Subject: wheeled search-and-rescue robot

Hello,

We are a university rescue-robotics group. We need a wheeled robot that explores a wrecked building by itself, maps it and finds victims. We build two a year, one for competitions and one for a partner group, and repair them ourselves between runs.

It works indoors on dry, dusty floors at 10 to 35 °C, with ramps of 15° that it drives up, down and across. Loose pieces up to 40 mm high must pass under its middle, and with one wheel on such a piece the other three must still carry. It must turn round in a 1.2 m corridor without backing, pass a 500 mm gap even while steering, and move diagonally along a wall without changing its heading. We want at least 0.5 m/s and 30 minutes a run. It travels in a crate of 600 x 500 x 650 mm inside. Two of us lift it over barriers all day, so please aim for 10 kg.

We supply the equipment: a 30 m laser scanner (60 x 60 x 87 mm) whose scan must stay horizontal on the ramps, a 4 m scanner (50 x 50 x 70 mm) that watches the ground ahead, a daylight and a thermal camera, three rear ultrasonic rangers, a Mini-ITX computer of 60 W and a PC/104 computer. The cameras must look 100° to each side and 40° up and down. A depth camera of 0.45 kg will join them later.

A stop button on the robot must cut all movement, and the robot must not run away down a ramp when it is pressed.

It is a mid-priced machine: the sensors take most of the budget, so the rest should be sensible and easy to replace. Our workshop and its regular suppliers can weld, cast, grind, mould in silicone, print, turn, harden, bend, mill, cut sheet, wind springs, plate and make circuit boards.

Regards

The designer's answer:

**What the ramps and the corridor ask**

I size for 11 kg until the masses are added up, so each wheel carries about 27 N. The corridor decides the steering. With 35° of lock and a wheelbase of 330 mm, front steering alone sweeps a circle of about 1.54 m over the outer tyre, too wide for 1.2 m. If both axles steer, the turning centre lies 165 / tan 35° = 236 mm from the robot's middle and the circle shrinks to 0.98 m. Skid steering would turn on the spot, but it cannot move diagonally and its slip spoils the wheel counts that the map needs. So both axles steer, each with its own servo, against each other to turn and together to crab.

Rubble sets the wheel. A rigid axle with a differential needs a housing of about 33 mm radius. A 1:8 truck tyre of 156 mm puts the axle at 78 mm and leaves 78 - 33 = 45 mm under it. The track of 308 mm and tyre width of 96 mm give 404 mm straight and 453 mm at full lock.

A stiff chassis would lift a wheel on a 40 mm block. I hang each axle on two lower and two upper links, with two oil shocks. The block twists the axles by 7.4° against each other. Each takes half, which is 79 x sin 3.7° = 5 mm at its shocks, and they have 16 mm up and 12 mm down, so all four wheels stay down and carry. The springs, 1.47 N/mm and fitted 13.4 mm short of free length, carry 19.7 N each. The upper links meet over the differential, so they also hold the axle sideways.

**One motor, four wheels**

Four hub motors would each have to be strong enough for the moment when only one axle grips, and they would hang on the axles. One motor in the middle serves all. The 5:1 gear motor gives 0.25 N m at 1063 rpm on 22.2 V. An 18:90 spur stage and 12:36 bevels make 15:1, so 3.75 N m at the wheels, or about 3.0 after losses of a fifth. With the later camera, a 15° ramp takes 11.35 x 9.81 x sin 15° x 0.078 = 2.25 N m, and 5 % rolling resistance adds 0.43. Speed is 1063 / 15 x π x 0.156 / 60 = 0.58 m/s.

The spur gear is acetal on a steel pinion. At the motor's peak of 0.8 N m its teeth see 0.8 / 0.0072 = 111 N, about 37 MPa in the root on a face of 8.6 mm. The centre shaft has no differential, so an axle in the air does not stop the other. Within an axle the differential is open: if one wheel spins at each end, the robot stops. Telescopic shafts with pin-and-barrel joints follow the axles. The shafts, bevels and joint balls are 42CrMo4, bought tempered; the hardening that I want for the balls is not in the model yet.

Each half shaft has a single joint on the kingpin line. At full lock the wheel's speed therefore pulses between 0.82 and 1.22 of the shaft's. A double joint would not fit between kingpin and housing, so the pulse stays; what it adds to scrub and motor load in tight turns is to be tested.

**Steering that can crab**

Crabbing needs equal angles left and right, so lever and knuckle arm are both 26 mm and a track rod as long as the kingpins are apart copies the angle. In tight turns the tyres scrub. If two tyres had to slide round their kingpins, that would take 2 x 27 x 0.8 x 0.042 = 1.8 N m. The servo stalls at 2.8 but is rated for 0.9, so it must not hold such a turn for long; how long has to be worked out, and the navigation computer must keep to it. There is no servo saver: I keep the wheel angle exact, and a hard knock within the lock reaches the servo's gears. Whether they stand it has to be worked out before release; if not, the steering lever needs a spring that gives way.

**Keeping the scan level, and looking round**

On a 15° cross slope I expect the body to lean another 6° on its springs. The main scanner stands on a roll and a pitch servo with 35° each way. Its 0.21 kg, some 70 mm from the axis, needs 0.14 N m against 0.9 rated. The alternative, tilting readings in software, leaves gaps in a flat map.

The cameras sit above the lid on a pan and a tilt servo, with 120° and 45° each way. The depth camera, 40 mm above the tilt axis, needs 0.45 x 9.81 x 0.04 = 0.18 N m against 0.4. The short-range scanner looks down at 35° behind a 3 mm bent nose, which takes the low knocks. Its upper end leans 10 mm out above the nose and is still exposed: before release it needs a guard in front, clear of its scan.

**Two boxes on a narrow frame**

One tall box would bury the small boards under the large computer. I put the PC/104 computer, the drive electronics and the power board in a low box on rubber mounts, and the Mini-ITX computer in a second box on its deck. The batteries lie low, outside the two frame plates. Adding up the masses puts the centre of gravity about 190 mm up. Across 15° it moves 190 x tan 15° = 51 mm, plus some 15 for the lean, out of 154 to the tyre's middle, so it does not tip.

A 60 mm fan pulls air through twelve front vents. At half its free flow of 28 m³/h, 75 W warms the air by about 16 K. A printed guard keeps what comes through the vents off the supply's back.

**How two a year are made**

At this volume no tool pays. Brackets and panels are laser-cut aluminium, bent where needed: 1.5 mm for panels, 2 for brackets, 3 where knocks come. Axle housings, knuckles, gear case and battery trays are sintered PA12, because they join many bosses and ears that would take long to mill. Sintered holes are not accurate enough for bearings, so those seats are reamed or milled afterwards, and the gear case's holes for its four M3 clamp screws are 3.6 mm. Links, hubs and shock bodies are turned aluminium. Servos, motor, tyres, bearings, rod ends, dowels, computers and sensors are bought; the interface, power and encoder boards are made to our own layout.

**Wiring and the stop**

Two packs of 11.1 V and 5 Ah in series give 111 Wh, each with a 25 A fuse before its plus lead crosses the frame. The stop button drops one relay that feeds motor and servos, and another that shorts the motor as a brake. Computers and encoders stay alive. Leads to the axles hang with slack, and each encoder lead is tied to its knuckle. Cable loops set the travel of gimbal and head, without slip rings.

**Building and mending**

Each axle is built complete on the bench: differential, shims and cover, then half shafts, knuckles and steering. The gearbox goes between the frame plates, and the axles slip onto its centre shaft and are bolted up by links and shocks. The loose links want a third hand. Then come trays, low box, upper box, gimbal, head and wheels. With the low box's end walls off and the leads unplugged, eight screws free the deck with the upper box on it. The motor's screws come out through the front plate of the gearbox, the lowest one also through a window in the spur gear.

**Check against the brief**

- Mass 10 kg: missed. My estimate is 10.9 kg, and the stop's brake, the low scanner's guard, the vents' filter and the depth camera come on top. Question to the group: may it stay so, as nothing cheap saves 0.9 kg?
- Crate: met, 516 x 404 x 576 mm of 600 x 500 x 650, with wheels straight and antennas up.
- 500 mm gap: met, 453 mm at full lock.
- 1.2 m corridor: met on paper at 0.98 m; scrub may widen it, so to be tested.
- Diagonal travel: met, up to 35°.
- 40 mm rubble: met at ride height, 45 mm less the tyre's sag, with all wheels down. Missed when both axles are pressed fully up: the gearbox is then 55 - 16 = 39 mm above the floor. Before release the shocks must stop at 10 mm up instead of 16, which leaves 45 mm less the sag. Knocks then come harder, so the springs, the rubber stops and the travel down have to be worked out anew with the shorter stroke. That the tyres sag less than 5 mm with the axles pressed up is to be tested.
- 15° ramps: met on paper driving straight, 2.7 of 3.0 N m. The margin is thin, rests on assumed losses and must still carry the stop's brake, so this and tight turns on a ramp are to be tested.
- 0.5 m/s: met, 0.58 at 22.2 V; it falls to just under 0.5 when the packs are nearly empty at 19 V. So the interface board must read the packs' voltage and the navigation computer must end the run at 21 V, still at 0.55 m/s; neither is set up yet, and the speed on a ramp is to be tested.
- 30 minutes: about 155 W from 89 usable Wh gives 34 minutes. Half an hour allows 178 W, so the stop's brake and the depth camera may together take 23. Whether the packs give 89 Wh before they fall to 21 V is to be tested.
- Level scan: met, 21° needed of 35°.
- Camera view: met, 120° and 45° where 100° and 40° are asked.
- Depth camera: the torque is met, but the mounting is missed: the carrier has no free holes for it. Their pattern has to be worked out once the group has chosen the camera.
- Stop: motor and servos lose their power, but nothing holds the robot dead still. I estimate a creep of 0.1 m/s on 20°; to be tested. That misses the brief: before release the drive needs a brake that holds by spring when the power is cut. On 15° it must hold at least 2.25 / 15 = 0.15 N m at the motor pinion; its type, its place in the drive and its feed have to be worked out. It costs mass and some run time.
- Dust and heat: to be tested. The vents have no filter and the gimbal no seals. Before release the vents need a filter, and the fan's flow through it has to be worked out. On a day of 35 °C the upper box's air reaches 35 + 16 = 51 °C even without one, which has to be compared with the data sheets of computer and disk.
- Mid price: not costed; the parts list has to be priced before release.

The model that follows has none of these six: the shorter stroke of the shocks, the stop's brake, the depth camera's holes, the low scanner's guard, the vents' filter and the hardening of the joint balls.

design.py (build123d, millimetres) builds the pieces and their assembly, and ends with product, the parts list, where each made piece names the folder of its shop programs. Its other words: bodies: what moves as one, the first standing still; joins: how the copies of a body hold; joints: a tree, each at 0 in the pose drawn; stops: copies that meet at the end of a range; loops: pins that close a linkage; couples: gears, screws, belts and cables; rolls: how it runs on the floor; springs: their two ends; cables: drawn only; order: each copy with the way it comes from, and how far; show: about six seconds of the product at work; along: threaded on before the wire is fixed; bends: pressed aside as the other moves; yearly: how many are made in a year; spec: the ratings, loads, sizes and flows of such a product; drives: what moves each axis; tools: tool points with their payload. Part 1 of 4:

FILE: design.py
"""Hector rescue robot: a four-wheel-steered truck with a levelled laser scanner and a pan-tilt camera head.

x points to the robot's left, y to its rear, z up; the origin is on the floor, midway between the axles.
"""
from contextlib import contextmanager
from functools import cache
from math import acos, atan2, cos, hypot, pi, radians, sin, tan

from build123d import *


X, Y, Z = Vector(1, 0, 0), Vector(0, 1, 0), Vector(0, 0, 1)
SIDES = (1, -1)
CUT = Mode.SUBTRACT
EDGE = 0.4  # lead-in chamfer of turned pieces
CLEAR = {2: 2.4, 2.5: 2.9, 3: 3.4, 4: 4.5}  # clearance holes, ISO 273
PITCH = {2: 0.4, 2.5: 0.45, 3: 0.5, 4: 0.7, 5: 0.8, 6: 1, 6.35: 0.706, 8: 0.75, 10: 0.75, 19: 1}
CLINCH_D = 4.2  # hole for self-clinching nuts and standoffs M3
PILOT = {2.2: 1.75, 2.9: 2.3}  # for thread-forming screws in nylon

BRACKET_T, STOUT_T = 2, 3  # aluminium sheet; what takes knocks is the thicker

STEER, SCAN_ROLL, SCAN_PITCH, PAN, TILT = 18, -20, 3, 78, -12
STEER_LOCK, GIMBAL_SWING, PAN_SWING, TILT_SWING = 35, 35, 120, 45

# Wheels
WHEELBASE, TRACK = 330, 308
TYRE_R, TYRE_HALF, TYRE_WALL, TYRE_SEAM = 78, 48, 2.2, 0.7
BARS, BAR_W, BAR_H, BAR_SWEEP, BAR_DRAFT = 20, 3, 3.5, 30, 15
RIM_R, RIM_WALL, RIM_HALF, LIP_R = 42, 2.5, 42, 46
FOAM_R, FOAM_T = 68, 25
RIM_HOLES, RIM_HOLE_R = 10, 28
HUB_AF = 17  # wheel hexagon of 1:8 trucks
DISC_AT, DISC_T, DISC_R, DISC_SLOTS, SLOT_R = 29, 1, 26.5, 32, 21  # along the stub axle, from the kingpin
HUB_PIN_AT, HUB_SLOT_L, HUB_SLOT_END, HUB_END, NUT_AT = 26.5, 18, 28, 50, 54
HUB_BEARINGS = (9, 19)
HUB_END_ROOM = 0.3  # behind the outer bearing, so that the wheel nut loads the spacer and not the balls
READER_AT, READER_W, READER_L, READER_SCREW = 24.8, 20, 27, 10
READER_LEAD, TIE_AT, TIE_HALF = 30.5, 10.5, 2.5  # the lead is tied to a fin of the knuckle

# Axles: x along the axle, y toward the middle of the robot
KINGPIN_X = 112
WHEEL_AT = TRACK / 2 - KINGPIN_X
BULGE_R, BULGE_HALF, TUBE_R, TUBE_END = 33, 26, 10.5, 97
YOKE_IN, YOKE_OUT, YOKE_R = 20.2, 27, 7.5
KNUCKLE_HALF, ARM_L, ARM_HALF, POST_HALF = 20, 26, 7, 15
KINGPIN_D, SPIGOT_L = 6, 3
LOCK_STOP_X = 91.4  # the knuckle's arm meets the housing here, 2 degrees past full lock
COVER_SCREWS = [(x, z) for x in (-22, 22) for z in (-20, 20)]
COVER_SEAT, COVER_HALF = 6, BULGE_HALF + 0.5
COVER_DOWELS, DOWEL_SEAT, DOWEL_DEEP = [(s * 19.5, s * 14.2) for s in SIDES], 2.44, 7
LAP_D, LAP_L = 14, 3  # the cover laps over a collar at each end
GEAR_ROOM, DIFF_BEARING_X, PINION_BEARINGS, NOSE_END = 15.6, 16, (30, 38), 43
SHIM, SEAT_END = (16, 22, 0.5), 19  # DIN 988; each lies in a groove beyond the milled seat
LOWER_EYE, UPPER_EYE, SHOCK_EYE = Vector(44, 29, -4), Vector(9, 10, 42), Vector(79, 18, -7.5)
EYE_ROOM, EAR_IN, EAR_OUT, EAR_R = 7, 4.5, 7.5, 5  # each eye lies between two ears on a through bolt
SHOCK_BOLT_GRIP = 35
STEER_SERVO = Vector(45, 0, 16)  # middle of the horn's face
STEER_FRONT, STEER_REAR, LEG_SCREW = -40, 15, 5.5
STEER_LEGS = [(Vector(1, STEER_FRONT, -1), -Y, 32), (Vector(-6, STEER_REAR, 6), Y, 22)]  # middle of its screws, outward way, width; the rear one clears the shock
ROD_T, ROD_W, ROD_BOW = 3, 8, 15  # track rod

# Gears and jointed shafts
BEVEL_M, BEVEL_TIP, BEVEL_ROOT, BACKLASH = 1.5, 1.2, 1.55, 0.12  # stub teeth, 20 degrees
RING_Z, PINION_Z, RING_FACE = 36, 12, 6
SIDE_Z, SPIDER_Z, SIDE_FACE = 14, 10, 3.6
CUP_D, CUP_BORE, CUP_IN, CUP_OUT, CUP_SCREW_R = 38, 27, 10.1, 13.5, 16.25
SIDE_HUB_D, SHAFT_AF, CROSS_D, CROSS_L = 9, 5, 3, 34
SPUR_M, SPUR_Z, MOTOR_Z = 0.8, 90, 18
SPUR_FACE, MOTOR_FACE = (-7.1, 1.5), (-7.4, 1.8)  # where the teeth begin and end
BALL_D, NECK_D, BARREL_D, PIN_D, SLOT_END = 12, 6, 6, 2.5, 4.6
CUP_FLOOR, CUP_SCREW_AT, CUP_L = 6.5, 11.5, 17
FLAT_AT, FLAT_L = 3.4, 5.4  # on each shaft, for its drive cup's M5 set screw
SMALL_BEARING, LARGE_BEARING = (8, 10.6, 16, 5), (12, 14.9, 21, 5)  # 688 and 6801: bore, inner ring, outside, width
METAL_SEAT, NYLON_SEAT = SMALL_BEARING[2] - 0.01, SMALL_BEARING[2] - 0.06  # press fits for the 688
DIFF_SEAT = LARGE_BEARING[2] - 0.04  # the cover's screws clamp the 6801 in it
JOURNAL, DIFF_JOURNAL, PIN_HOLE = SMALL_BEARING[0] + 0.005, LARGE_BEARING[0] + 0.005, PIN_D - 0.02  # k5 in the 688 and 6801; ISO 8734 pins are pressed
SLIP, PIN_SLIP = SMALL_BEARING[0] - 0.02, PIN_D + 0.05  # what is pushed together by hand
HALF_SHAFT_L, HEX_L = KINGPIN_X - 5.5, 9.5

# Gearbox
CENTRE_Z = 96
MOTOR_AT = CENTRE_Z + SPUR_M * (SPUR_Z + MOTOR_Z) / 2
CASE_HALF, CASE_ARM_Z, PLATE_T = 8, 116, 6
CASE_BOLTS = [(s * x, z) for s in SIDES for x, z in ((24, 136), (30, 66))]
CASE_BOLT_HOLE = 3.6  # ISO 273 coarse for M3, since the sintered case shrinks unevenly
CENTRE_END_ROOM = 0.4  # between the centre shaft's collar and its front bearing, for a case that comes out narrow
CASE_MOUNTS = [(0, 92), (-20, 122), (20, 122)]
MOTOR_PILOT, MOTOR_PCD, MOTOR_SHAFT = 22, 28, 6
ACCESS_D = 6.5  # the motor's screws come out through the spur gear and the bearing plate
PROP_IN = Vector(0, -(CASE_HALF + 5 + CUP_L), CENTRE_Z)
PROP_OUT = Vector(0, NOSE_END + CUP_L - WHEELBASE / 2, TYRE_R)
PLUNGE, PLUNGER_PIN_AT = 5, 36
SLEEVE_SLOT_AT = round((PROP_IN - PROP_OUT).length) - PLUNGER_PIN_AT

# Frame and suspension; points are those of the front left corner
FRAME_IN, FRAME_T = 50, 3
FRAME_OUT = FRAME_IN + FRAME_T
AXLE = Vector(0, -WHEELBASE / 2, TYRE_R)
LOWER_PIVOT, UPPER_PIVOT = Vector(LOWER_EYE.X, -32, 78), Vector(42.5, -32, 133)
SHOCK_TOP = Vector(68, AXLE.Y + SHOCK_EYE.Y, 174)
EYE_HALF, EYE_SHANK, SHOCK_SHANK, STUD_L, RUN_OUT = 3, 21, 13, 7, 1.2  # rod ends M3; those of the shocks are short
LOWER_L, UPPER_L = (AXLE + LOWER_EYE - LOWER_PIVOT).length, (AXLE + UPPER_EYE - UPPER_PIVOT).length
DRAG_L = KINGPIN_X - STEER_SERVO.X
SHOCK_L = (AXLE + SHOCK_EYE - SHOCK_TOP).length
BUMP, DROOP = 16, 12
CAP_AT, CHAMBER_AT, PISTON_T = 23, 28, 4.5  # along the shock, from its upper eye
AIR_D, AIR_L = 7.5, 13  # the air room in the cap
BUMPER_D, BUMPER_L = 11, 12  # it takes the last 4 mm of the stroke
PISTON_AT = CHAMBER_AT + BUMP
CHAMBER_END = PISTON_AT + PISTON_T + DROOP
SEAT_AT, SPRING_CUP_L = SHOCK_L - SHOCK_SHANK - 2, 38
SPRING_D, SPRING_WIRE, SPRING_COILS, SPRING_FREE = 17.2, 1.6, 12, 79.5  # 1.47 N/mm
MEMBER_W, MEMBER_H, MEMBER_TOP, MEMBER_Y, MEMBER_SCREW = 20, 10, 168, (-149, 195), 5.5
MEMBERS = [(y, MEMBER_TOP - MEMBER_H / 2 + rise) for y, rise in zip(MEMBER_Y, (0, STOUT_T))]  # the front one also carries the scanner's shelf
MOUNT_X, MOUNT_H = 28, 15
NOSE_Y, NOSE_Z, NOSE_L = -263, (142, 170), 100
NOSE_SCREWS = [(-172, 161), (-192, 161)]
TRAY_SCREWS = [(-45, 134), (45, 134)]
FRAME_GROMMET = (76, 132)  # for the battery leads

# Bus servo, Dynamixel RX-28 and RX-10: z along its output, 0 on the horn's face; the case runs toward -y
SERVO_W, SERVO_HEAD, SERVO_TAIL, SERVO_T, HORN_H, HORN_D = 35.6, 13, 37.6, 35.5, 3, 22
SERVO_DEEP = SERVO_T + HORN_H
HORN_HOLES = [(8, 0), (0, 8), (-8, 0), (0, -8)]
LUG_X, LUG_ROWS, LUG_T = 15, (-8, -30), 2  # both faces have lugs along their edges, with M2.5 nuts behind them
SIDE_LUGS, TAIL_LUGS = [(s * LUG_X, y) for s in SIDES for y in LUG_ROWS], [(s * 8.5, -34.8) for s in SIDES]
HORN_FACE, BACK_FACE = (-HORN_H, -Z), (-SERVO_DEEP, Z)  # height, and the way into the case
BUS_SOCKET = Vector(15, -24, -HORN_H - SERVO_T / 2)

# Vehicle box
PANEL_T, BAR_S = 1.5, 10
LOW_HALF, LOW_Y, LOW_Z = 71, (-140, 185), (MEMBER_TOP + STOUT_T + MOUNT_H, 245)
LOW_MID, BAR_HALF = sum(LOW_Y) / 2, (LOW_Y[1] - LOW_Y[0]) / 2 - PANEL_T
BAR_X, BAR_Z = LOW_HALF - PANEL_T - BAR_S / 2, (LOW_Z[0] + PANEL_T + BAR_S / 2, LOW_Z[1] - PANEL_T - BAR_S / 2)
BAR_UPRIGHT, BAR_ACROSS = (-142.5, -115, 115, 142.5), (-130, 0, 130)  # screws, from the bar's middle
TONGUE_HALF = 38
DATA_SOCKETS = [(s * 61, sum(BAR_Z) / 2) for s in SIDES]  # D-sub, 9 pins
GROMMET_D, SMALL_GROMMET_D, FRONT_GROMMET = 16, 8, (47, 218)
SIDE_VENTS, CLIP_AT, CLIP_DROP = [(115 + 14 * k, 202) for k in range(4)], (-2, 220), 8
FLOOR_GROMMETS = [(s * 28, y) for s in SIDES for y in (-122, 104)]
DECK_HOLE, DECK_GROMMET, STOP_AT, STOP_D = (48, -82), (-30, 171), (0, 169), 19
MASTER_AT, RANGER_GROMMET = (-43, 208), (0, 204)
BOARD_SIZE = (100, 70)
BOARD_HOLES = [(sx * 45, sy * 30) for sx in SIDES for sy in SIDES]
HEADERS = {"front left encoder": (32, -29), "front servo": (17, -29), "gimbal servos": (1, -29), "head servos": (-16, -29), "front right encoder": (-32, -29),
           "rear left encoder": (32, 29), "motor": (17, 29), "rangers": (1, 29), "rear servo": (-16, 29), "rear right encoder": (-32, 29),
           "supply": (43, 0), "relays": (44, 16), "computer": (-44, -13), "inertial": (-44, 9)}  # on the interface board
POWER_Y, POWER_SIZE, POWER_RISE = 137, (112, 48), 20  # the power board stands over motor controller and vehicle supply
POWER_HOLES = [(sx * 52, sy * 17) for sx in SIDES for sy in SIDES]
TERMINAL_ROW = 18.5
TERMINALS = {"packs": (-28, -1), "servo regulator": (-12, -1), "bridge output": (15, -1), "motor": (28, -1), "master switch": (-41, 1),
             "vision supply": (-29, 1), "vehicle supply": (-17, 1), "stop button": (18, 1), "bridge supply": (38, 1)}  # x, and its front or rear edge
RELAY_HEADER = (41, -19)
MODULES = {  # middle on the floor, and screw holes
    "Interface board": ((0, -73), BOARD_HOLES),
    "Inertial unit": ((-4, -19), [(-13, -12), (13, 12)]),
    "Magnetometer": ((-42, -19), [(-8, -10), (8, 10)]),
    "Servo regulator": ((37, -19), [(-16, -12), (16, 12)]),
    "Navigation computer": ((0, 45), [(42.87, 40), (42.87, -40), (-42.86, -36.19), (-42.86, 37.47)]),  # PC/104
    "Motor controller": ((29, POWER_Y), [(-23, -17), (23, 17), (23, -17)]),
    "Vehicle supply": ((-29, POWER_Y), [(23, -17), (-23, 17), (-23, -17)]),
}

# Vision box
BOX_HALF, BOX_Y, BOX_Z = 105, (-62, 128), (LOW_Z[1], 375)
BOX_MID, RAIL_HALF = sum(BOX_Y) / 2, (BOX_Y[1] - BOX_Y[0]) / 2 - PANEL_T
RAIL_W, RAIL_H, RAIL_STRIP, RAIL_SCREW, LID_SCREW = 18, 13, 8, 7, 14  # inward from the box's edge
RAIL_UPRIGHT, RAIL_ACROSS = (-76, 0, 76), (-62, 0, 62)
CORNER_SCREWS = [(s * (BOX_HALF - RAIL_SCREW), z) for s in SIDES for z in (BOX_Z[0] + RAIL_SCREW, BOX_Z[1] - RAIL_SCREW)]
LID_SCREWS = [(s * (BOX_HALF - LID_SCREW), BOX_MID + y) for s in SIDES for y in RAIL_UPRIGHT]
SIDE_SCREWS = [(BOX_MID + y, z) for y in RAIL_ACROSS for _, z in CORNER_SCREWS[:2]]
HOLD_DOWNS = [(sx * 52, BOX_MID + sy * 85) for sx in SIDES for sy in SIDES]  # the deck lifts off with the box on it
VENT_D, VENT_PITCH, VENT_ROWS = 14, 24, (351, 332)
SCANNER_SOCKET, USB_SOCKET, SWITCH_AT = (82, 293), (61, 293), (81, 309)
SUPPLY_SCREWS, LAMP_AT, LAMP_D = [(-82, 357), (-24, 360), (-82, 277)], (-58, 312), 8
SUPPLY_X, SUPPLY_Z, GUARD_H, SUPPLY_BACK = (-85, -21), (273, 363), 9.5, 15.1
MAINBOARD_S, MAINBOARD_AT = 170, Vector(0, 40, BOX_Z[0] + 16)  # Mini-ITX, its sockets to the rear
MAINBOARD_HOLES = [(x - MAINBOARD_S / 2, MAINBOARD_S / 2 - y) for x, y in ((6.35, 10.16), (163.83, 33.02), (6.35, 165.1), (163.83, 165.1))]
IO_AT, IO_SIZE = (8.25, 281), (158.75, 44.45)  # the ATX aperture for its sockets
CAMERA_PORTS, ETHERNET_PORT = [(48, 280), (64, 280)], (-52, 282)
MAINBOARD_HEADERS = {"supply": (-54, -62), "lamp": (-8, -72), "scanner supply": (81, -66), "scanner USB": (61, -66), "disk": (42, -58), "fan": (44, 56), "radio": (-60, 20)}
DATA_SHELL, USB_SHELL, ETHERNET_SHELL = (9.2, 17.6), (7, 14.6), (10, 13.7)  # D-sub 9, USB A and RJ45, with walls of 1
DISK_AT, DISK_HOLES = (21, 44), [(sx * 30.9, sy * 38.3) for sx in SIDES for sy in SIDES]  # 2.5 inch drive
FAN_AT, FAN_HOLES = (0, 336), [(sx * 25, sy * 25) for sx in SIDES for sy in SIDES]  # 60 mm fan
REAR_GROMMETS = [(-44, 336), (54, 336)]
ANTENNA_X, ANTENNA_Z, ANTENNA_L, ANTENNA_LEAN = 85, 350, 228, (8, -8)
SMA_D, SMA_FLAT, SMA_L, SMA_WASHER, SMA_NUT = 6.35, 2.7, 10.3, 0.5, 1.8  # RP-SMA bulkhead, 1/4-36, with a flat against turning

# Scanners and head
ROLL_AT = Vector(0, BOX_Y[0] - SERVO_DEEP, 278)
GIMBAL_REACH, SCANNER_AHEAD, SCANNER_S = 33, 22, 60
SCANNER_HOLES = [(sx * 24, sy * 20) for sx in SIDES for sy in SIDES]
FORK_HALF, FORK_W = SERVO_T / 2 + HORN_H, 22
SADDLE_AT, SADDLE_Y, SADDLE_SCREW = SERVO_W / 2 + 3.5, sum(LUG_ROWS) / 2, 8
LOW_SCANNER_AT, LOW_SCANNER_DIP = Vector(0, -217, 162), 35
LOW_SCANNER_HOLES, CRADLE_SCREWS = [(-20, -20), (20, 20)], [(s * 14, -183) for s in SIDES]
PAN_AT = Vector(0, -25, BOX_Z[1] - PANEL_T + HORN_H)
NECK_H, HEAD_REACH = 92, 22
THERMAL_X, THERMAL_Y, THERMAL_D, THERMAL_HALF = 47, 10, 42, 66
THERMAL_CAP_L, THERMAL_GLAND = 8, -THERMAL_HALF - 14
CAMERA_X, CAMERA_SCREWS = -43, (7, 17)
THERMAL_SCREWS = [THERMAL_Y - y for y in CAMERA_SCREWS]

# Batteries and rangers
PACK_X, PACK_Y, PACK_Z, STRAP_Y = (57, 104), (-76, 72), (145, 171), 56
PACK_SPARE, PAD_T, TRAY_RIM, TRAY_LEAD = 3, 4, 8, 1.5  # room for a longer or swollen pack, which a foam pad takes up
RANGER_Y, RANGER_Z, RANGER_X, RANGER_SCREW = 216, 10, (-78, 0, 78), 4


# ---------------------------------------------------------------- features


def at(point, way=Z, across=None):
    """A place whose z runs along way, and whose x runs along across."""
    return Plane(Vector(point), x_dir=across, z_dir=way).location


def flipped(point, side):
    return Vector(side * point.X, point.Y, point.Z)


def block(x0, x1, y0, y1, z0, z1, mode=Mode.ADD, r=0):
    with BuildSketch(Plane.XY.offset(min(z0, z1))) as plan:
        with Locations(((x0 + x1) / 2, (y0 + y1) / 2)):
            RectangleRounded(abs(x1 - x0), abs(y1 - y0), r) if r else Rectangle(abs(x1 - x0), abs(y1 - y0))
    extrude(plan.sketch, abs(z1 - z0), mode=mode)


def peg(point, way, d, length, mode=Mode.ADD, tip=None):
    """A cylinder from point along way, or a cone that ends at the diameter tip."""
    foot = (Align.CENTER, Align.CENTER, Align.MIN)
    with Locations(at(point, way)):
        Cylinder(d / 2, length, align=foot, mode=mode) if tip is None else Cone(d / 2, tip / 2, length, align=foot, mode=mode)


def bore(point, way, d, depth, lead=0):
    peg(point, way, d, depth, CUT)
    if lead:
        peg(point, way, d + 2 * lead, lead, CUT, tip=d)


def drilled(holes):
    """Holes given as (mouth, way, diameter, depth)."""
    add([Solid.make_cylinder(d / 2, depth, Plane(Vector(mouth), z_dir=way)) for mouth, way, d, depth in holes], mode=CUT)


def cross_hole(z, d, way=X):
    bore(Z * z - way * 30, way, d, 60)


def ring_of(radius, count, start=45):
    return [(radius * cos(radians(start + k * 360 / count)), radius * sin(radians(start + k * 360 / count))) for k in range(count)]


def eye_pocket(eye, way, grip):
    """Room for a rod end between two ears, which narrow to the ball's faces so that it can tilt; the bolt's hole runs from the ear toward way."""
    with Locations(at(eye, way)):
        Box(2 * EYE_ROOM, 2 * EYE_ROOM, 2 * EAR_IN, mode=CUT)
    for s in SIDES:
        peg(eye + way * s * EAR_IN, -s * way, 8, EAR_IN - EYE_HALF, tip=5.4)
    bore(eye + way * EAR_OUT, -way, 3.2, grip)


def stepped(start, steps, sign):
    """(r, z) along steps of (diameter, end), with shoulders and mouths chamfered; sign is 1 outside, -1 inside."""
    points, radii = [], [d / 2 for d, _ in steps]
    for k, (d, end) in enumerate(steps):
        r = d / 2
        rises = [(r - radii[j]) * (sign > 0) if 0 <= j < len(steps) else 1 for j in (k - 1, k + 1)]
        a, b = (min(EDGE, rise / 2, (end - start) / 4) if r and rise > 0 else 0 for rise in rises)
        points += [(r - sign * a, start), (r, start + a)] if a else [(r, start)]
        points += [(r, end - b), (r - sign * b, end)] if b else [(r, end)]
        start = end
    return points


def revolved(points, mode=Mode.ADD):
    with BuildSketch(Plane.XZ) as half:
        with BuildLine():
            Polyline(*points, close=True)
        make_face()
    revolve(half.sketch, Axis.Z, mode=mode)


def turned(start, outside, inside=None):
    """A turned body along z from start; outside and inside are steps of (diameter, end)."""
    revolved(stepped(start, outside, 1) + stepped(start, inside or [(0, outside[-1][1])], -1)[::-1])


def fold(middle, out, up, width, t):
    """A right-angled bend, of inner radius t; middle lies where the two inner faces would meet."""
    with BuildSketch(Plane(Vector(middle) + (up - out) * t, x_dir=out, z_dir=up.cross(out))) as bend:
        Circle(2 * t)
        Circle(t, mode=CUT)
        Rectangle(2 * t, 2 * t, align=Align.MIN, mode=Mode.INTERSECT)
    extrude(bend.sketch, width / 2, both=True)


def flange(middle, out, up, width, height, t, r=2):
    """A bend and the leg that rises from it to height above the web's inner face, with corners of radius r."""
    fold(middle, out, up, width, t)
    with BuildSketch(Plane(Vector(middle), x_dir=up, z_dir=out)) as leg:
        SlotOverall(2 * height, width) if r == width / 2 else RectangleRounded(2 * height, width, r)
        with Locations((t, 0)):
            Rectangle(height, width, align=(Align.MIN, Align.CENTER), mode=Mode.INTERSECT)
    extrude(leg.sketch, t)


def pierced(holes, t, z=0):
    """Round holes (x, y, diameter) through a sheet that lies on z."""
    with BuildSketch(Plane.XY.offset(z)) as pattern:
        for x, y, d in holes:
            with Locations((x, y)):
                Circle(d / 2)
    extrude(pattern.sketch, t, mode=CUT)


def cone_point(teeth, mate, inward, height):
    """(r, z) on a bevel gear whose apex is the origin: inward from the heel, at a height above the pitch cone."""
    angle, reach = atan2(teeth, mate), BEVEL_M * hypot(teeth, mate) / 2
    share = 1 - inward / reach
    return share * (reach * sin(angle) + height * cos(angle)), share * (reach * cos(angle) - height * sin(angle))


def tooth_band(teeth, mate, face):
    """The toothed rim of a bevel blank, from the root at the toe to the root at the heel."""
    low = -BEVEL_ROOT - 0.2
    return [cone_point(teeth, mate, *spot) for spot in ((face, low), (face, BEVEL_TIP), (0, BEVEL_TIP), (0, low))]


def gap_flank(teeth, mate):
    """Points on one involute flank of the gap that lies on +x, at the heel, from the root to past the tip."""
    virtual = teeth / cos(atan2(teeth, mate))
    pitch_r, pressure = BEVEL_M * virtual / 2, radians(20)
    points = []
    for k in range(7):
        r = pitch_r - BEVEL_ROOT + k * (BEVEL_ROOT + BEVEL_TIP + 0.25) / 6
        roll = acos(min(1, pitch_r * cos(pressure) / r))
        half = pi / 2 / virtual + BACKLASH / 2 / pitch_r + tan(roll) - roll - tan(pressure) + pressure
        x, z = cone_point(teeth, mate, 0, r * cos(half) - pitch_r)
        points.append(Vector(x, r * sin(half), z))
    return points


def bevel_teeth(teeth, mate, face, phase=0):
    flank, sections = gap_flank(teeth, mate), []
    for share in (0.97 - 2 * face / BEVEL_M / hypot(teeth, mate), 1.03):
        one, other = ([Vector(p.X, s * p.Y, p.Z) * share for p in flank] for s in SIDES)
        sections.append(Wire([Edge.make_spline(one), Edge.make_line(one[-1], other[-1]), Edge.make_spline(other[::-1]), Edge.make_line(other[0], one[0])]))
    with PolarLocations(0, teeth, phase):
        add(Solid.make_loft(sections, ruled=True), mode=CUT)


def spur_teeth(teeth, z0, z1):
    pitch_r, pressure = SPUR_M * teeth / 2, radians(20)
    flank = []
    for height in (-1.25, -0.5, 0.3, 1.3):
        r = pitch_r + height * SPUR_M
        roll = acos(min(1, pitch_r * cos(pressure) / r))
        half = pi / 2 / teeth + BACKLASH / 4 / pitch_r + tan(roll) - roll - tan(pressure) + pressure
        flank.append((r * cos(half), r * sin(half)))
    other = [(x, -y) for x, y in flank]
    with BuildSketch() as gap:
        with BuildLine():
            Polyline(flank[1], flank[0], other[0], other[1])
            ThreePointArc(*flank[1:])
            ThreePointArc(*other[1:])
            Line(flank[-1], other[-1])
        make_face()
    with BuildSketch(Plane.XY.offset(z0)) as gaps:
        with PolarLocations(0, teeth, 180 / teeth):
            add(gap.sketch)
    extrude(gaps.sketch, z1 - z0, dir=Z, mode=CUT)


def joint_ball():
    """The ball of a pin-and-barrel joint, at the origin: bored for the barrel, slotted for the pin."""
    Sphere(BALL_D / 2)
    block(-7, 7, -7, 7, -7, -5, CUT)
    cross_hole(0, BARREL_D, Y)
    block(-7, 7, -PIN_D / 2 - 0.05, PIN_D / 2 + 0.05, -7, SLOT_END, CUT)


# ---------------------------------------------------------------- wheels

HUB = (24, [(10.4, 25), (22, DISC_AT), (20, HUB_END)], [(8, HUB_END)])
STUB_AXLE = (-3.2, [(16, 8), (10.4, HUB_BEARINGS[0]), (SLIP, 48), (6, 63)], [(BALL_D + 0.2, CUP_FLOOR), (0, 63)])
BEARING_SPACER = (HUB_BEARINGS[0] + SMALL_BEARING[3], [(10.4, HUB_BEARINGS[1])], [(8.1, HUB_BEARINGS[1])])


def tyre_section():
    crown, side, bead = TYRE_R - BAR_H, TYRE_HALF, RIM_HALF
    with BuildSketch(Plane.XZ) as section:
        with BuildLine():
            Polyline((LIP_R + 1, -bead), (RIM_R, -bead), (RIM_R, bead), (LIP_R + 1, bead))
            for s in SIDES:
                ThreePointArc((LIP_R + 1, s * bead), (58, s * side), (crown - 6, s * (side - 2)))
            ThreePointArc((crown - 6, side - 2), (crown, 0), (crown - 6, 2 - side))
        make_face()
        fillet(section.vertices().group_by(Axis.X)[-1], 5)
        with Locations((crown, 0)):  # the mould's seam
            Rectangle(2 * TYRE_SEAM, TYRE_SEAM)
    return section.sketch


@cache
def tread_bar():
    """One curved bar, from just past the crown to the shoulder."""
    with BuildPart() as bar:
        with BuildSketch(Plane.XZ):
            with BuildLine():
                edge = TYRE_HALF - 1.2
                Polyline((TYRE_R - 5.5, edge), (60, edge), (60, -edge), (TYRE_R - 5.5, -edge))
                ThreePointArc((TYRE_R - 5.5, edge), (TYRE_R, 0), (TYRE_R - 5.5, -edge))
            make_face()
        revolve(axis=Axis.Z)
        for depth in (-1, 22):
            with BuildSketch(Plane.XZ.offset(TYRE_R - depth)):
                with BuildLine():
                    arc = RadiusArc((BAR_SWEEP / 2, -1), (-BAR_SWEEP / 2, TYRE_HALF + 5), 110)
                SlotArc(arc.edge(), BAR_W + 2 * depth * tan(radians(BAR_DRAFT)))
        loft(ruled=True, mode=Mode.INTERSECT)
    return bar.part


@cache
def tyre_form():
    """The tyre's outside, with its staggered chevrons."""
    bar = tread_bar()
    with BuildPart() as form:
        revolve(tyre_section(), Axis.Z)
        with PolarLocations(0, BARS):
            add([bar, bar.mirror(Plane.XY).rotate(Axis.Z, 180 / BARS)])
    return form.part


@cache
def tyre_room():
    crown, side, bead = TYRE_R - BAR_H - TYRE_WALL, TYRE_HALF - TYRE_WALL - 1, RIM_HALF - TYRE_WALL
    with BuildPart() as room:
        with BuildSketch(Plane.XZ) as section:
            with BuildLine():
                half = [(crown - 6, side), (55, side), (LIP_R + 2, bead), (RIM_R, bead)]
                Polyline(*half, *[(r, -z) for r, z in half[::-1]])
                ThreePointArc((crown - 6, side), (crown, 0), (crown - 6, -side))
            make_face()
            fillet(section.vertices().group_by(Axis.X)[-1], 8)
        revolve(axis=Axis.Z)
    return room.part


def make_tyre_foam():
    with BuildPart() as foam:  # three rings fill a tyre
        with BuildSketch():
            Circle(FOAM_R)
            Circle(RIM_R - 1, mode=CUT)
        extrude(amount=FOAM_T)
    return foam.part


def make_tyre():
    form, room = tyre_form(), tyre_room()
    with BuildPart() as tyre:
        add(form)
        add(room, mode=CUT)
    return tyre.part


def make_rim():
    inner, boss, seat, face = RIM_R - RIM_WALL, DISC_AT + DISC_T - WHEEL_AT, HUB_END - WHEEL_AT, NUT_AT - WHEEL_AT
    with BuildPart() as rim:
        with BuildSketch(Plane.XZ) as section:
            with BuildLine():
                Polyline((inner, face + 7), (inner, -RIM_HALF - 2), (RIM_R, -RIM_HALF - 2), (RIM_R + 1, -RIM_HALF - 1), (RIM_R + 1, -RIM_HALF), (RIM_R, -RIM_HALF),
                         (RIM_R, RIM_HALF), (LIP_R, RIM_HALF), (LIP_R, RIM_HALF + 3), (inner, RIM_HALF + 3), (inner, face + 12))
                RadiusArc((inner, face + 12), (11, face), 42)
                Polyline((11, face), (3.2, face), (3.2, boss), (13, boss), (13, seat))
                RadiusArc((inner, face + 7), (13, seat), 46)
            make_face()
            fillet(section.vertices().group_by(Axis.Y)[-1], 2)
        revolve(axis=Axis.Z)
        with BuildSketch():
            with PolarLocations(RIM_HOLE_R, RIM_HOLES):
                SlotOverall(16, 10)
        extrude(amount=RIM_HALF, mode=CUT)
        with BuildSketch(Plane.XY.offset(boss)):
            RegularPolygon(HUB_AF / 2 + 0.1, 6, major_radius=False)
        extrude(amount=seat - boss, mode=CUT)
        peg(Z * boss, Z, 20.6, 1.5, CUT, tip=17.6)
    return rim.part


def make_wheel_hub():
    with BuildPart() as hub:
        turned(*HUB)
        with BuildSketch(Plane.XY.offset(DISC_AT)):
            Circle(12)
            RegularPolygon(HUB_AF / 2, 6, major_radius=False, mode=CUT)
        extrude(amount=HUB_END - DISC_AT, mode=CUT)
        with BuildSketch():  # the slot drops over the stub axle's pin, and keeps it in
            SlotOverall(HUB_SLOT_L, PIN_D + 0.1)
        extrude(amount=HUB_SLOT_END, mode=CUT)
    return hub.part


def make_bearing_spacer():
    with BuildPart() as spacer:  # the wheel nut clamps both inner rings through it
        turned(*BEARING_SPACER)
    return spacer.part


def make_encoder_disc():
    with BuildPart() as disc:
        with BuildSketch():
            Circle(DISC_R)
            RegularPolygon(HUB_AF / 2 + 0.1, 6, major_radius=False, mode=CUT)
            with PolarLocations(SLOT_R, DISC_SLOTS):
                SlotOverall(8, 2, mode=CUT)
        extrude(amount=DISC_T)
    return disc.part


def make_encoder_board():
    with BuildPart() as board:
        block(-8, READER_W - 8, -READER_L / 2, READER_L / 2, 0, 1.6)
        pierced([(0, s * READER_SCREW, 2.7) for s in SIDES], 1.6)
    return board.part


def make_stub_axle():
    with BuildPart() as stub:
        turned(*STUB_AXLE)
        cross_hole(0, PIN_HOLE)
        cross_hole(HUB_PIN_AT, PIN_SLIP)
    return stub.part


# ---------------------------------------------------------------- axles and steering

KINGPIN = (-SPIGOT_L, [(KINGPIN_D - 0.02, YOKE_OUT - KNUCKLE_HALF + 0.3), (9, 8.5)], [(3.1, 8.5)])
PIVOT_BUSH = (0, [(6, ROD_T + 0.3), (9, 4.5)], [(3.1, 4.5)])


@cache
def axle_shell():
    """Housing and cover as one body."""
    with BuildPart() as shell:
        with BuildSketch() as section:
            half = [(16, BULGE_R), (BULGE_HALF, 15), (BULGE_HALF + 6, TUBE_R), (82, TUBE_R), (86, 12), (TUBE_END, 12), (TUBE_END, 0)]
            Polygon(*half[::-1], *[(-x, r) for x, r in half], align=None)
            fillet(section.vertices().group_by(Axis.Y)[-1], 5)
        revolve(axis=Axis.X)
        peg((0, 0, 0), Y, 28, 33)
        peg((0, 33, 0), Y, 28, NOSE_END - 33, tip=23)
        with BuildSketch(Plane.XZ) as yokes:
            for s in SIDES:
                with Locations((s * (KINGPIN_X + 10), 0)):
                    RectangleRounded(72, 2 * YOKE_OUT, 14)
                    RectangleRounded(2 * (KINGPIN_X + 10 - TUBE_END), 2 * YOKE_IN, 4, mode=CUT)
            Rectangle(2 * KINGPIN_X, 60, mode=Mode.INTERSECT)
        extrude(yokes.sketch, YOKE_R, both=True)
        for x, z in COVER_SCREWS:
            peg((x, -COVER_SEAT, z), Y, 7.6, COVER_SEAT + 13)
        for leg, _, _ in STEER_LEGS:
            block(STEER_SERVO.X + leg.X - 10, STEER_SERVO.X + leg.X + 10, 0, leg.Y, -5, leg.Z + 3.5)
        block(-UPPER_EYE.X - EAR_R, UPPER_EYE.X + EAR_R, 0, UPPER_EYE.Y + EAR_R, 25, UPPER_EYE.Z + EAR_OUT, r=2)
        for s in SIDES:
            lower, upper, shock = (flipped(p, s) for p in (LOWER_EYE, UPPER_EYE, SHOCK_EYE))
            block(lower.X - EAR_OUT, lower.X + EAR_OUT, 0, lower.Y + EAR_R, lower.Z - EAR_R, lower.Z + EAR_R, r=1)
            block(shock.X - s * (EYE_ROOM + 4), s * LOCK_STOP_X, -3, shock.Y + EAR_OUT, shock.Z - EAR_R, shock.Z + EAR_R, r=1)
            peg(shock + Y * (EAR_OUT - SHOCK_BOLT_GRIP), Y, 8, 10)
            lean = (flipped(SHOCK_TOP, s) - AXLE - shock).normalized()
            peg(shock + lean * (SHOCK_SHANK - 3), lean, 20, 5, CUT, tip=25)  # room for the spring cup
            bore(shock + lean * (SHOCK_SHANK + 2), lean, 25, 8)
            for eye, way, grip in ((lower, s * X, 2 * EAR_OUT), (upper, Z, 20.5), (shock, Y, SHOCK_BOLT_GRIP)):
                eye_pocket(eye, way, grip)
            block(upper.X - 2.85, upper.X + 2.85, upper.Y - 3.3, BULGE_R, upper.Z - EAR_OUT - 4.3, upper.Z - EAR_OUT, CUT)  # holds the nut
            for up in SIDES:
                peg((s * KINGPIN_X, 0, up * YOKE_IN), up * Z, 2 * YOKE_R, YOKE_OUT - YOKE_IN)
                bore((s * KINGPIN_X, 0, up * YOKE_OUT), -up * Z, 6.2, 8, lead=0.4)
            bore((s * TUBE_END, 0, 0), -s * X, NYLON_SEAT, 5, lead=0.4)
            bore((s * TUBE_END, 0, 0), -s * X, 13.5, 6)
            bore((s * SEAT_END, 0, 0), s * X, SHIM[1] + 0.2, DIFF_END + SHIM[2] - SEAT_END)
        for d, reach in ((10, TUBE_END), (18, DIFF_END + 1.2), (DIFF_SEAT, DIFF_END), (57, GEAR_ROOM)):
            bore((-reach, 0, 0), X, d, 2 * reach)
        bore((0, 0, 0), Y, 22, PINION_BEARINGS[0])
        bore((0, 0, 0), Y, 13.5, NOSE_END)
        bore((0, PINION_BEARINGS[0], 0), Y, NYLON_SEAT, 5, lead=0.4)
        bore((0, NOSE_END, 0), -Y, NYLON_SEAT, 5, lead=0.4)
        for x, z in COVER_SCREWS:
            drilled([((x, 0, z), Y, PILOT[2.9], 11), ((x, 0, z), -Y, 3.2, COVER_SEAT), ((x, -COVER_SEAT, z), -Y, 6.4, 30)])
        drilled([(leg + X * (STEER_SERVO.X + s * LEG_SCREW), -out, PILOT[2.9], 8.4) for leg, out, _ in STEER_LEGS for s in SIDES])
    return shell.part


def make_axle_housing():
    shell = axle_shell()
    with BuildPart() as housing:
        add(shell)
        block(-COVER_HALF - 0.2, COVER_HALF + 0.2, -40, 0, -40, 40, CUT)
        for s in SIDES:
            peg(X * s * (COVER_HALF - LAP_L), s * X, LAP_D, LAP_L + 1)
            bore(X * s * (COVER_HALF - LAP_L), s * X, 10, LAP_L + 1)
        drilled([((x, 0, z), Y, DOWEL_SEAT, DOWEL_DEEP) for x, z in COVER_DOWELS])
    return housing.part


def make_axle_cover():
    shell = axle_shell()
    with BuildPart() as cover:
        add(shell)
        block(-COVER_HALF, COVER_HALF, -40, 0, -40, 40, Mode.INTERSECT)
        bore(X * -COVER_HALF, X, LAP_D + 0.4, 2 * COVER_HALF)
        drilled([((x, 0, z), -Y, PIN_D, DOWEL_DEEP) for x, z in COVER_DOWELS])
    return cover.part


def make_knuckle():
    with BuildPart() as knuckle:  # x along the stub axle, z along the kingpin
        peg((HUB_BEARINGS[0], 0, 0), X, 23, 15)
        block(HUB_BEARINGS[0], 16, -10, 10, -KNUCKLE_HALF, KNUCKLE_HALF, r=2)
        for up in SIDES:
            with BuildSketch(Plane.XY.offset(up * (KNUCKLE_HALF - 5.5))):
                SlotCenterPoint((4, 0), (0, 0), 14)
            extrude(amount=5.5, both=True)
        with BuildSketch():
            for s in SIDES:
                SlotCenterPoint((7, s * (ARM_L / 2 + 5)), (0, s * ARM_L), 10)
        extrude(amount=ARM_HALF - 1, both=True)
        peg((0, -ARM_L, -ARM_HALF), Z, 9, 2 * ARM_HALF)
        peg((0, ARM_L, -POST_HALF), Z, 9, 2 * POST_HALF)
        block(READER_AT - 7, READER_AT, 9, SLOT_R + 5, -READER_L / 2, READER_L / 2)
        block(2, READER_AT - 7, 15, READER_LEAD - 1.25, -TIE_HALF, TIE_HALF)
        block(TIE_AT - 1.7, TIE_AT + 1.7, READER_LEAD - 5.2, READER_LEAD - 3.5, -TIE_HALF, TIE_HALF, CUT)
        drilled([(Z * up * KNUCKLE_HALF, -up * Z, KINGPIN_D, SPIGOT_L) for up in SIDES])
        bore((HUB_BEARINGS[0], 0, 0), -X, 17.6, 20)
        bore((0, 0, 0), X, 13.5, 30)
        bore((HUB_BEARINGS[0], 0, 0), X, NYLON_SEAT, 5, lead=0.4)
        bore((HUB_BEARINGS[1] + 5, 0, 0), -X, NYLON_SEAT, 5 + HUB_END_ROOM, lead=0.4)
        drilled([((0, y, -20), Z, PILOT[2.9], 40) for y in (-ARM_L, 0, ARM_L)])
        drilled([((READER_AT, SLOT_R, s * READER_SCREW), -X, PILOT[2.2], 7) for s in SIDES])
    return knuckle.part


def make_kingpin():
    with BuildPart() as bush:
        turned(*KINGPIN)
    return bush.part


def make_pivot_bush():
    with BuildPart() as bush:
        turned(*PIVOT_BUSH)
    return bush.part


def make_track_rod():
    with BuildPart() as rod:
        with BuildSketch() as plan:
            line = [(-KINGPIN_X, 0), (-78, 0), (-42, ROD_BOW), (42, ROD_BOW), (78, 0), (KINGPIN_X, 0)]
            Polygon(*[(x, y - ROD_W / 2) for x, y in line], *[(x, y + ROD_W / 2) for x, y in line[::-1]], align=None)
            fillet(plan.vertices().filter_by(lambda v: abs(v.X) < 100), 20)
            with GridLocations(2 * KINGPIN_X, 0, 2, 1):
                Circle(6.2)
                Circle(3.1, mode=CUT)
        extrude(amount=ROD_T)
    return rod.part


def make_steering_lever():
    with BuildPart() as lever:
        with BuildSketch():
            Circle(12.5)
            SlotCenterPoint((0, -ARM_L / 2), (0, -ARM_L), 10)
        extrude(amount=ROD_T)
        pierced([(x, y, CLEAR[2]) for x, y in HORN_HOLES] + [(0, -ARM_L, 3)], ROD_T)
    return lever.part


def make_steering_bracket():
    top, t = STEER_SERVO.Z + SERVO_DEEP, BRACKET_T
    with BuildPart() as bracket:
        block(-LUG_X - 4.5, LUG_X + 4.5, LUG_ROWS[1] - 4.5, LUG_ROWS[0] + 6, 0, t, r=2)
        for leg, out, width in STEER_LEGS:
            block(leg.X - width / 2, leg.X + width / 2, leg.Y - out.Y * t, sum(LUG_ROWS) / 2, 0, t)
            flange((leg.X, leg.Y, 0), out, -Z, width, top - leg.Z + 4.5, t)
            drilled([(leg + (s * LEG_SCREW, 0, -top), out, CLEAR[3], t) for s in SIDES])
        block(4.5 - LUG_X, LUG_X - 4.5, *LUG_ROWS, 0, t, CUT, r=3)
        pierced([(x, y, CLEAR[2.5]) for x, y in SIDE_LUGS], t)
    return bracket.part


# ---------------------------------------------------------------- differentials and shafts

DIFF_END = DIFF_BEARING_X + 5
DIFF_CUP = (-DIFF_END, [(DIFF_JOURNAL, -DIFF_BEARING_X), (14.5, -CUP_OUT), (CUP_D - 0.04, CUP_IN)], [(SIDE_HUB_D, -CUP_IN), (CUP_BORE, CUP_IN)])
CUP_TAPS = [((x, y, CUP_IN), -Z, 2.5, 7.5) for x, y in ring_of(CUP_SCREW_R, 4)]
DRIVE_CUP = (-3.2, [(16, CUP_L - 1.5), (10.4, CUP_L)], [(BALL_D + 0.2, CUP_FLOOR), (8, CUP_L)])
DRIVE_CUP_TAP = ((8, 0, CUP_SCREW_AT), -X, 5, 5)
BARREL = (-5, [(BARREL_D - 0.05, 5)])
HALF_SHAFT = (0, [(NECK_D, 12), (10.4, KINGPIN_X - TUBE_END), (JOURNAL, KINGPIN_X - TUBE_END + 6), (7, HALF_SHAFT_L - HEX_L), (6, HALF_SHAFT_L)])
PROP_SLEEVE = (0, [(NECK_D, 12), (11, 51)], [(0, 23), (NECK_D, 51)])
PROP_PLUNGER = (0, [(NECK_D - 0.4, 12), (NECK_D - 0.05, 47)])
CENTRE_END = CASE_HALF + 14.5
CENTRE_COLLAR = CENTRE_END_ROOM - CASE_HALF
CENTRE_FRONT = [(SLIP / 2 - EDGE, -CENTRE_END), (SLIP / 2, EDGE - CENTRE_END), (SLIP / 2, CENTRE_COLLAR), (5 - EDGE, CENTRE_COLLAR), (5, CENTRE_COLLAR + EDGE)]  # slides in the front bearing
CENTRE_REAR = [(5, CASE_HALF - EDGE), (5 - EDGE, CASE_HALF), (JOURNAL / 2, CASE_HALF), (JOURNAL / 2, CASE_HALF + 4.5),
               (SLIP / 2, CASE_HALF + 5), (SLIP / 2, CENTRE_END - EDGE), (SLIP / 2 - EDGE, CENTRE_END)]  # tight only under the rear bearing, which locates it
CENTRE_SHAFT = CENTRE_FRONT + CENTRE_REAR
CENTRE_FLATS, SPUR_PIN_AT = [s * (PROP_IN.Y + CUP_SCREW_AT) for s in SIDES], 4
PINION_FLAT = NOSE_END + CUP_L - CUP_SCREW_AT
SPUR = (SPUR_FACE[0], [(SPUR_M * (SPUR_Z + 2), SPUR_FACE[1]), (20, 7)], [(10, 7)])
MOTOR_PINION = (MOTOR_FACE[0], [(SPUR_M * (MOTOR_Z + 2), MOTOR_FACE[1]), (12, 7.5)], [(MOTOR_SHAFT, 7.5)])
SET_SCREW_AT = 4.5
MOTOR_SCREWS = ring_of(MOTOR_PCD / 2, 4, 0)
SPUR_WINDOWS = [((x, y, SPUR_FACE[0]), Z, ACCESS_D + 1, 12) for x, y in ring_of(MOTOR_AT - CENTRE_Z - MOTOR_PCD / 2, 4, 0)]


def bevel_blank(teeth, mate, face, back, hub, bore_d=0):
    """Outside and inside of a bevel blank as (r, z): its toothed rim, its back face and a stepped hub."""
    band = tooth_band(teeth, mate, face)
    outside = band + [(band[-1][0], back)] + stepped(back - 1, [(2 * band[-1][0], back)] + hub, 1)[4:]
    return outside, stepped(band[0][1], [(bore_d, hub[-1][1])], -1)


RING_BLANK = (bevel_blank(RING_Z, PINION_Z, RING_FACE, CUP_OUT, [(14.5, DIFF_BEARING_X), (DIFF_JOURNAL, DIFF_END)])[0],
              stepped(tooth_band(RING_Z, PINION_Z, RING_FACE)[0][1], [(CUP_D, CUP_IN), (SIDE_HUB_D, DIFF_END)], -1))
PINION_BLANK = bevel_blank(PINION_Z, RING_Z, RING_FACE, 29, [(10.4, PINION_BEARINGS[0]), (SLIP, PINION_FLAT + 4)])
SIDE_BLANK = bevel_blank(SIDE_Z, SPIDER_Z, SIDE_FACE, CUP_IN - 0.1, [(SIDE_HUB_D - 0.05, 14.5)], SHAFT_AF + 0.05)
SPIDER_BLANK = bevel_blank(SPIDER_Z, SIDE_Z, SIDE_FACE, 11.8, [(7, 12.95)], CROSS_D + 0.05)


def screw_flat(z):
    block(FLAT_AT, SLIP, -SLIP, SLIP, z - FLAT_L / 2, z + FLAT_L / 2, CUT)


def make_ring_gear():
    with BuildPart() as gear:
        revolved(RING_BLANK[0] + RING_BLANK[1][::-1])
        bevel_teeth(RING_Z, PINION_Z, RING_FACE)
        pierced([(x, y, CLEAR[2.5]) for x, y in ring_of(CUP_SCREW_R, 4)], 5, CUP_IN)
    return gear.part


def make_bevel_pinion():
    with BuildPart() as gear:
        revolved(PINION_BLANK[0] + PINION_BLANK[1][::-1])
        bevel_teeth(PINION_Z, RING_Z, RING_FACE, 180 / PINION_Z)
        screw_flat(PINION_FLAT)
    return gear.part


def make_side_gear():
    with BuildPart() as gear:
        revolved(SIDE_BLANK[0] + SIDE_BLANK[1][::-1])
        bevel_teeth(SIDE_Z, SPIDER_Z, SIDE_FACE)
        with BuildSketch():
            RegularPolygon(SHAFT_AF / 2, 6, major_radius=False)
        extrude(amount=20, mode=CUT)
    return gear.part


def make_spider_gear():
    with BuildPart() as gear:
        revolved(SPIDER_BLANK[0] + SPIDER_BLANK[1][::-1])
        bevel_teeth(SPIDER_Z, SIDE_Z, SIDE_FACE)
    return gear.part


def make_cross_pin():
    with BuildPart() as pin:
        turned(-CROSS_L / 2, [(CROSS_D, CROSS_L / 2)])
        block(0, CROSS_D, -CROSS_D, CROSS_D, -CROSS_D / 2 - 0.05, CROSS_D / 2 + 0.05, CUT)
    return pin.part


def make_differential_cup():
    with BuildPart() as cup:
        turned(*DIFF_CUP)
        with BuildSketch(Plane.XY.offset(-CROSS_D / 2)):
            for turn in (0, 90):
                RectangleRounded(CROSS_L + 1.4, CROSS_D + 0.05, 1.3, rotation=turn)
        extrude(amount=CUP_IN + CROSS_D, mode=CUT)
        drilled(CUP_TAPS)
    return cup.part


def make_half_shaft():
    with BuildPart() as shaft:
        turned(*HALF_SHAFT)
        joint_ball()
        with BuildSketch(Plane.XY.offset(HALF_SHAFT_L - HEX_L)):
            Circle(5)
            RegularPolygon(SHAFT_AF / 2 - 0.04, 6, major_radius=False, mode=CUT)
        extrude(amount=HEX_L, mode=CUT)
    return shaft.part


def make_joint_barrel():
    with BuildPart() as barrel:
        turned(*BARREL)
        cross_hole(0, PIN_D + 0.05)
    return barrel.part


def make_drive_cup():
    with BuildPart() as cup:
        turned(*DRIVE_CUP)
        cross_hole(0, PIN_HOLE)
        drilled([DRIVE_CUP_TAP])
    return cup.part


def make_propeller_sleeve():
    with BuildPart() as sleeve:
        turned(*PROP_SLEEVE)
        joint_ball()
        with BuildSketch(Plane.XZ):
            with Locations((0, SLEEVE_SLOT_AT)):
                SlotCenterToCenter(2 * PLUNGE, PIN_D + 0.1, rotation=90)
        extrude(amount=10, both=True, mode=CUT)
    return sleeve.part


def make_propeller_plunger():
    with BuildPart() as plunger:
        turned(*PROP_PLUNGER)
        joint_ball()
        cross_hole(PLUNGER_PIN_AT, PIN_HOLE, Y)
    return plunger.part


# ---------------------------------------------------------------- gearbox


def gearbox_outline():
    with BuildSketch() as outline:
        for z, r in ((CENTRE_Z, 41), (MOTOR_AT, 23.5)):
            with Locations((0, z)):
                Circle(r)
        with Locations(*CASE_BOLTS):
            Circle(6.5)
        fillet([v for v in outline.vertices() if len({round(e.radius, 1) for e in outline.edges() if e.distance_to(v) < 0.01}) == 2], 4.5)
    return outline.sketch

def make_gear_case():
    with BuildPart() as case:
        extrude(Plane.XZ * gearbox_outline(), CASE_HALF, both=True)
        block(-FRAME_IN, FRAME_IN, -CASE_HALF, CASE_HALF, 84, 128)
        for s in SIDES:
            block(s * 37, s * FRAME_IN, UPPER_PIVOT.Y - EAR_R, EAR_R - UPPER_PIVOT.Y, CASE_ARM_Z, 128, r=2)
            for end in SIDES:
                eye = Vector(s * UPPER_PIVOT.X, end * UPPER_PIVOT.Y, UPPER_PIVOT.Z)
                block(s * 37, s * FRAME_IN, eye.Y - end * EAR_R, eye.Y + end * (EYE_ROOM + 6), CASE_ARM_Z, eye.Z + EAR_OUT, r=2)
                block(s * 37, s * FRAME_IN, eye.Y - EYE_ROOM, eye.Y + EYE_ROOM, eye.Z - EAR_IN, eye.Z + EAR_IN, CUT)
                eye_pocket(eye, Z, 30)
            drilled([((s * FRAME_IN, y, z), -s * X, PILOT[2.9], 10.7) for y, z in CASE_MOUNTS])
        drilled([((x, -CASE_HALF, z), Y, d, 2 * CASE_HALF) for x, z, d in [(0, CENTRE_Z, 76), (0, MOTOR_AT, 35)] + [(*p, CASE_BOLT_HOLE) for p in CASE_BOLTS]])
    return case.part


def gearbox_plate(bolt_d):
    """A side of the gearbox; z = 0 is the face toward the gears."""
    extrude(gearbox_outline(), PLATE_T)
    pierced([(0, CENTRE_Z, 13.5)] + [(x, z, bolt_d) for x, z in CASE_BOLTS], PLATE_T)
    bore((0, CENTRE_Z, 0), Z, METAL_SEAT, 5, lead=0.3)


def make_bearing_plate():
    with BuildPart() as plate:
        gearbox_plate(3.2)
        pierced([(x, MOTOR_AT + z, ACCESS_D) for x, z in MOTOR_SCREWS], PLATE_T)
    return plate.part


def make_motor_plate():
    with BuildPart() as plate:
        gearbox_plate(3)
        pierced([(0, MOTOR_AT, MOTOR_PILOT + 0.1)] + [(x, MOTOR_AT + z, CLEAR[3]) for x, z in MOTOR_SCREWS], PLATE_T)
    return plate.part


def make_centre_shaft():
    with BuildPart() as shaft:
        revolved([(0, -CENTRE_END), *CENTRE_SHAFT, (0, CENTRE_END)])
        for z in CENTRE_FLATS:
            screw_flat(z)
        cross_hole(SPUR_PIN_AT, PIN_HOLE)
    return shaft.part


def make_spur_gear():
    with BuildPart() as gear:
        turned(*SPUR)
        spur_teeth(SPUR_Z, *SPUR_FACE)
        drilled(SPUR_WINDOWS)
        cross_hole(SPUR_PIN_AT, PIN_HOLE)
    return gear.part


def make_motor_pinion():
    with BuildPart() as gear:
        turned(*MOTOR_PINION)
        spur_teeth(MOTOR_Z, *MOTOR_FACE)
        bore(Z * SET_SCREW_AT, X, 3, 10)
    return gear.part


# ---------------------------------------------------------------- frame and suspension


def link_steps(length, d=6):
    """A rod with an M3 stud at each end, between rod ends whose balls lie at 0 and length."""
    return EYE_SHANK - STUD_L, [(3, EYE_SHANK), (d, length - EYE_SHANK), (3, length - EYE_SHANK + STUD_L)]


TUBE_HALF = LOWER_PIVOT.X - EYE_HALF
LINK_TUBE = (-TUBE_HALF, [(5.6, 3 - TUBE_HALF), (8, TUBE_HALF - 3), (5.6, TUBE_HALF)], [(3, 10 - TUBE_HALF), (0, TUBE_HALF - 10), (3, TUBE_HALF)])
SPACER_L, STANDOFF_L = FRAME_IN - LOWER_PIVOT.X - EYE_HALF, SHOCK_TOP.X - EYE_HALF - FRAME_OUT
SPACER_SEAT = 5  # reamed in the frame plate
LINK_SPACER = (0, [(6.2, SPACER_L), (SPACER_SEAT + 0.02, SPACER_L + FRAME_T - 0.3)], [(3.1, SPACER_L + FRAME_T - 0.3)])
SHOCK_STANDOFF = (0, [(10, STANDOFF_L - 3), (5.6, STANDOFF_L)], [(3.1, STANDOFF_L)])
GUIDE_END = CHAMBER_END + 2.5
SHOCK_END = GUIDE_END + 3
SHOCK_CAP = (SHOCK_SHANK - STUD_L, [(3, SHOCK_SHANK), (12, CAP_AT - 2), (17.5, CAP_AT), (10, CHAMBER_AT)], [(0, CHAMBER_AT - AIR_L), (AIR_D, CHAMBER_AT)])
SHOCK_BODY = (CAP_AT, [(13.6, SHOCK_END)], [(11.6, CAP_AT + 1.4), (10, CHAMBER_AT + 1.5), (9.25, CHAMBER_AT + 3), (9, GUIDE_END), (6.5, GUIDE_END + 1.9), (4.1, SHOCK_END)])
SHOCK_GUIDE = (CHAMBER_END, [(9.03, GUIDE_END)], [(4.05, GUIDE_END)])
SHOCK_PISTON = (PISTON_AT, [(8.9, PISTON_AT + PISTON_T)], [(3, PISTON_AT + PISTON_T - RUN_OUT), (3.1, PISTON_AT + PISTON_T)])
SHOCK_ROD = (PISTON_AT + 0.2, [(3, PISTON_AT + PISTON_T), (4, SEAT_AT), (3, SEAT_AT + 2 + STUD_L)])
PISTON_PORTS = [((s * 3.1, 0, PISTON_AT), Z, 1, PISTON_T) for s in SIDES]
FRAME_TAPS = NOSE_SCREWS + TRAY_SCREWS
MEMBER_TAPS = [((s * FRAME_IN, y, 0), -s * X, 3, 9) for s in SIDES for y in (-MEMBER_SCREW, MEMBER_SCREW)]
MEMBER_TAPS += [((s * MOUNT_X, 0, MEMBER_H / 2), -Z, 4, MEMBER_H) for s in SIDES]


def make_frame_plate():
    with BuildPart() as plate:  # x is the robot's y, y its height
        with BuildSketch() as side:
            Polygon((-200, 153), (-114, 153), (-42, 70), (42, 70), (114, 153), (208, 153), (208, 171), (170, 171), (158, 182),
                    (-158, 182), (-170, 170), (-200, 170), align=None)
            for s in SIDES:  # windows
                Polygon(*[(s * y, z) for y, z in ((12, 146), (58, 146), (86, 170), (12, 170))][::s], align=None, mode=CUT)
                Polygon(*[(s * y, z) for y, z in ((14, 88), (38, 88), (58, 112), (14, 112))][::s], align=None, mode=CUT)
            fillet(side.vertices(), 4)
        extrude(amount=FRAME_T)
        screws = CASE_MOUNTS + [(s * SHOCK_TOP.Y, SHOCK_TOP.Z) for s in SIDES]
        screws += [(y + s * MEMBER_SCREW, z) for y, z in MEMBERS for s in SIDES]
        pierced([(y, z, CLEAR[3]) for y, z in screws] + [(y, z, 3) for y, z in FRAME_TAPS], FRAME_T)
        pierced([(s * LOWER_PIVOT.Y, LOWER_PIVOT.Z, SPACER_SEAT) for s in SIDES] + [(*FRAME_GROMMET, GROMMET_D)], FRAME_T)
    return plate.part


def make_cross_member():
    with BuildPart() as member:
        Box(2 * FRAME_IN, MEMBER_W, MEMBER_H)
        drilled(MEMBER_TAPS)
    return member.part


def make_nose():
    t, high = STOUT_T, NOSE_Z[1] - NOSE_Z[0]
    with BuildPart() as nose:  # z points forward, y up
        block(t - FRAME_OUT, FRAME_OUT - t, *NOSE_Z, 0, t)
        for s in SIDES:
            flange((s * FRAME_OUT, sum(NOSE_Z) / 2, 0), s * X, -Z, high, NOSE_L - t, t, r=3)
            drilled([((s * FRAME_OUT, z, NOSE_Y + t - y), s * X, CLEAR[3], t) for y, z in NOSE_SCREWS])
        with BuildSketch(Plane.YZ):  # the cheeks rise over the steering servo
            Polygon((NOSE_Z[0], -20), (NOSE_Z[0], -NOSE_L), (NOSE_Z[0] + 11, -NOSE_L), (NOSE_Z[0] + 11, -50), align=None)
        extrude(amount=FRAME_OUT + t, both=True, mode=CUT)
    return nose.part


def make_lower_link():
    with BuildPart() as link:
        turned(*link_steps(LOWER_L))
    return link.part


def make_upper_link():
    with BuildPart() as link:
        turned(*link_steps(UPPER_L))
    return link.part


def make_drag_link():
    with BuildPart() as link:
        turned(*link_steps(DRAG_L))
    return link.part


def make_link_tube():
    with BuildPart() as tube:
        turned(*LINK_TUBE)
    return tube.part


def make_link_spacer():
    with BuildPart() as spacer:
        turned(*LINK_SPACER)
    return spacer.part


def make_shock_standoff():
    with BuildPart() as standoff:
        turned(*SHOCK_STANDOFF)
    return standoff.part


def make_shock_cap():
    with BuildPart() as cap:
        turned(*SHOCK_CAP)
    return cap.part
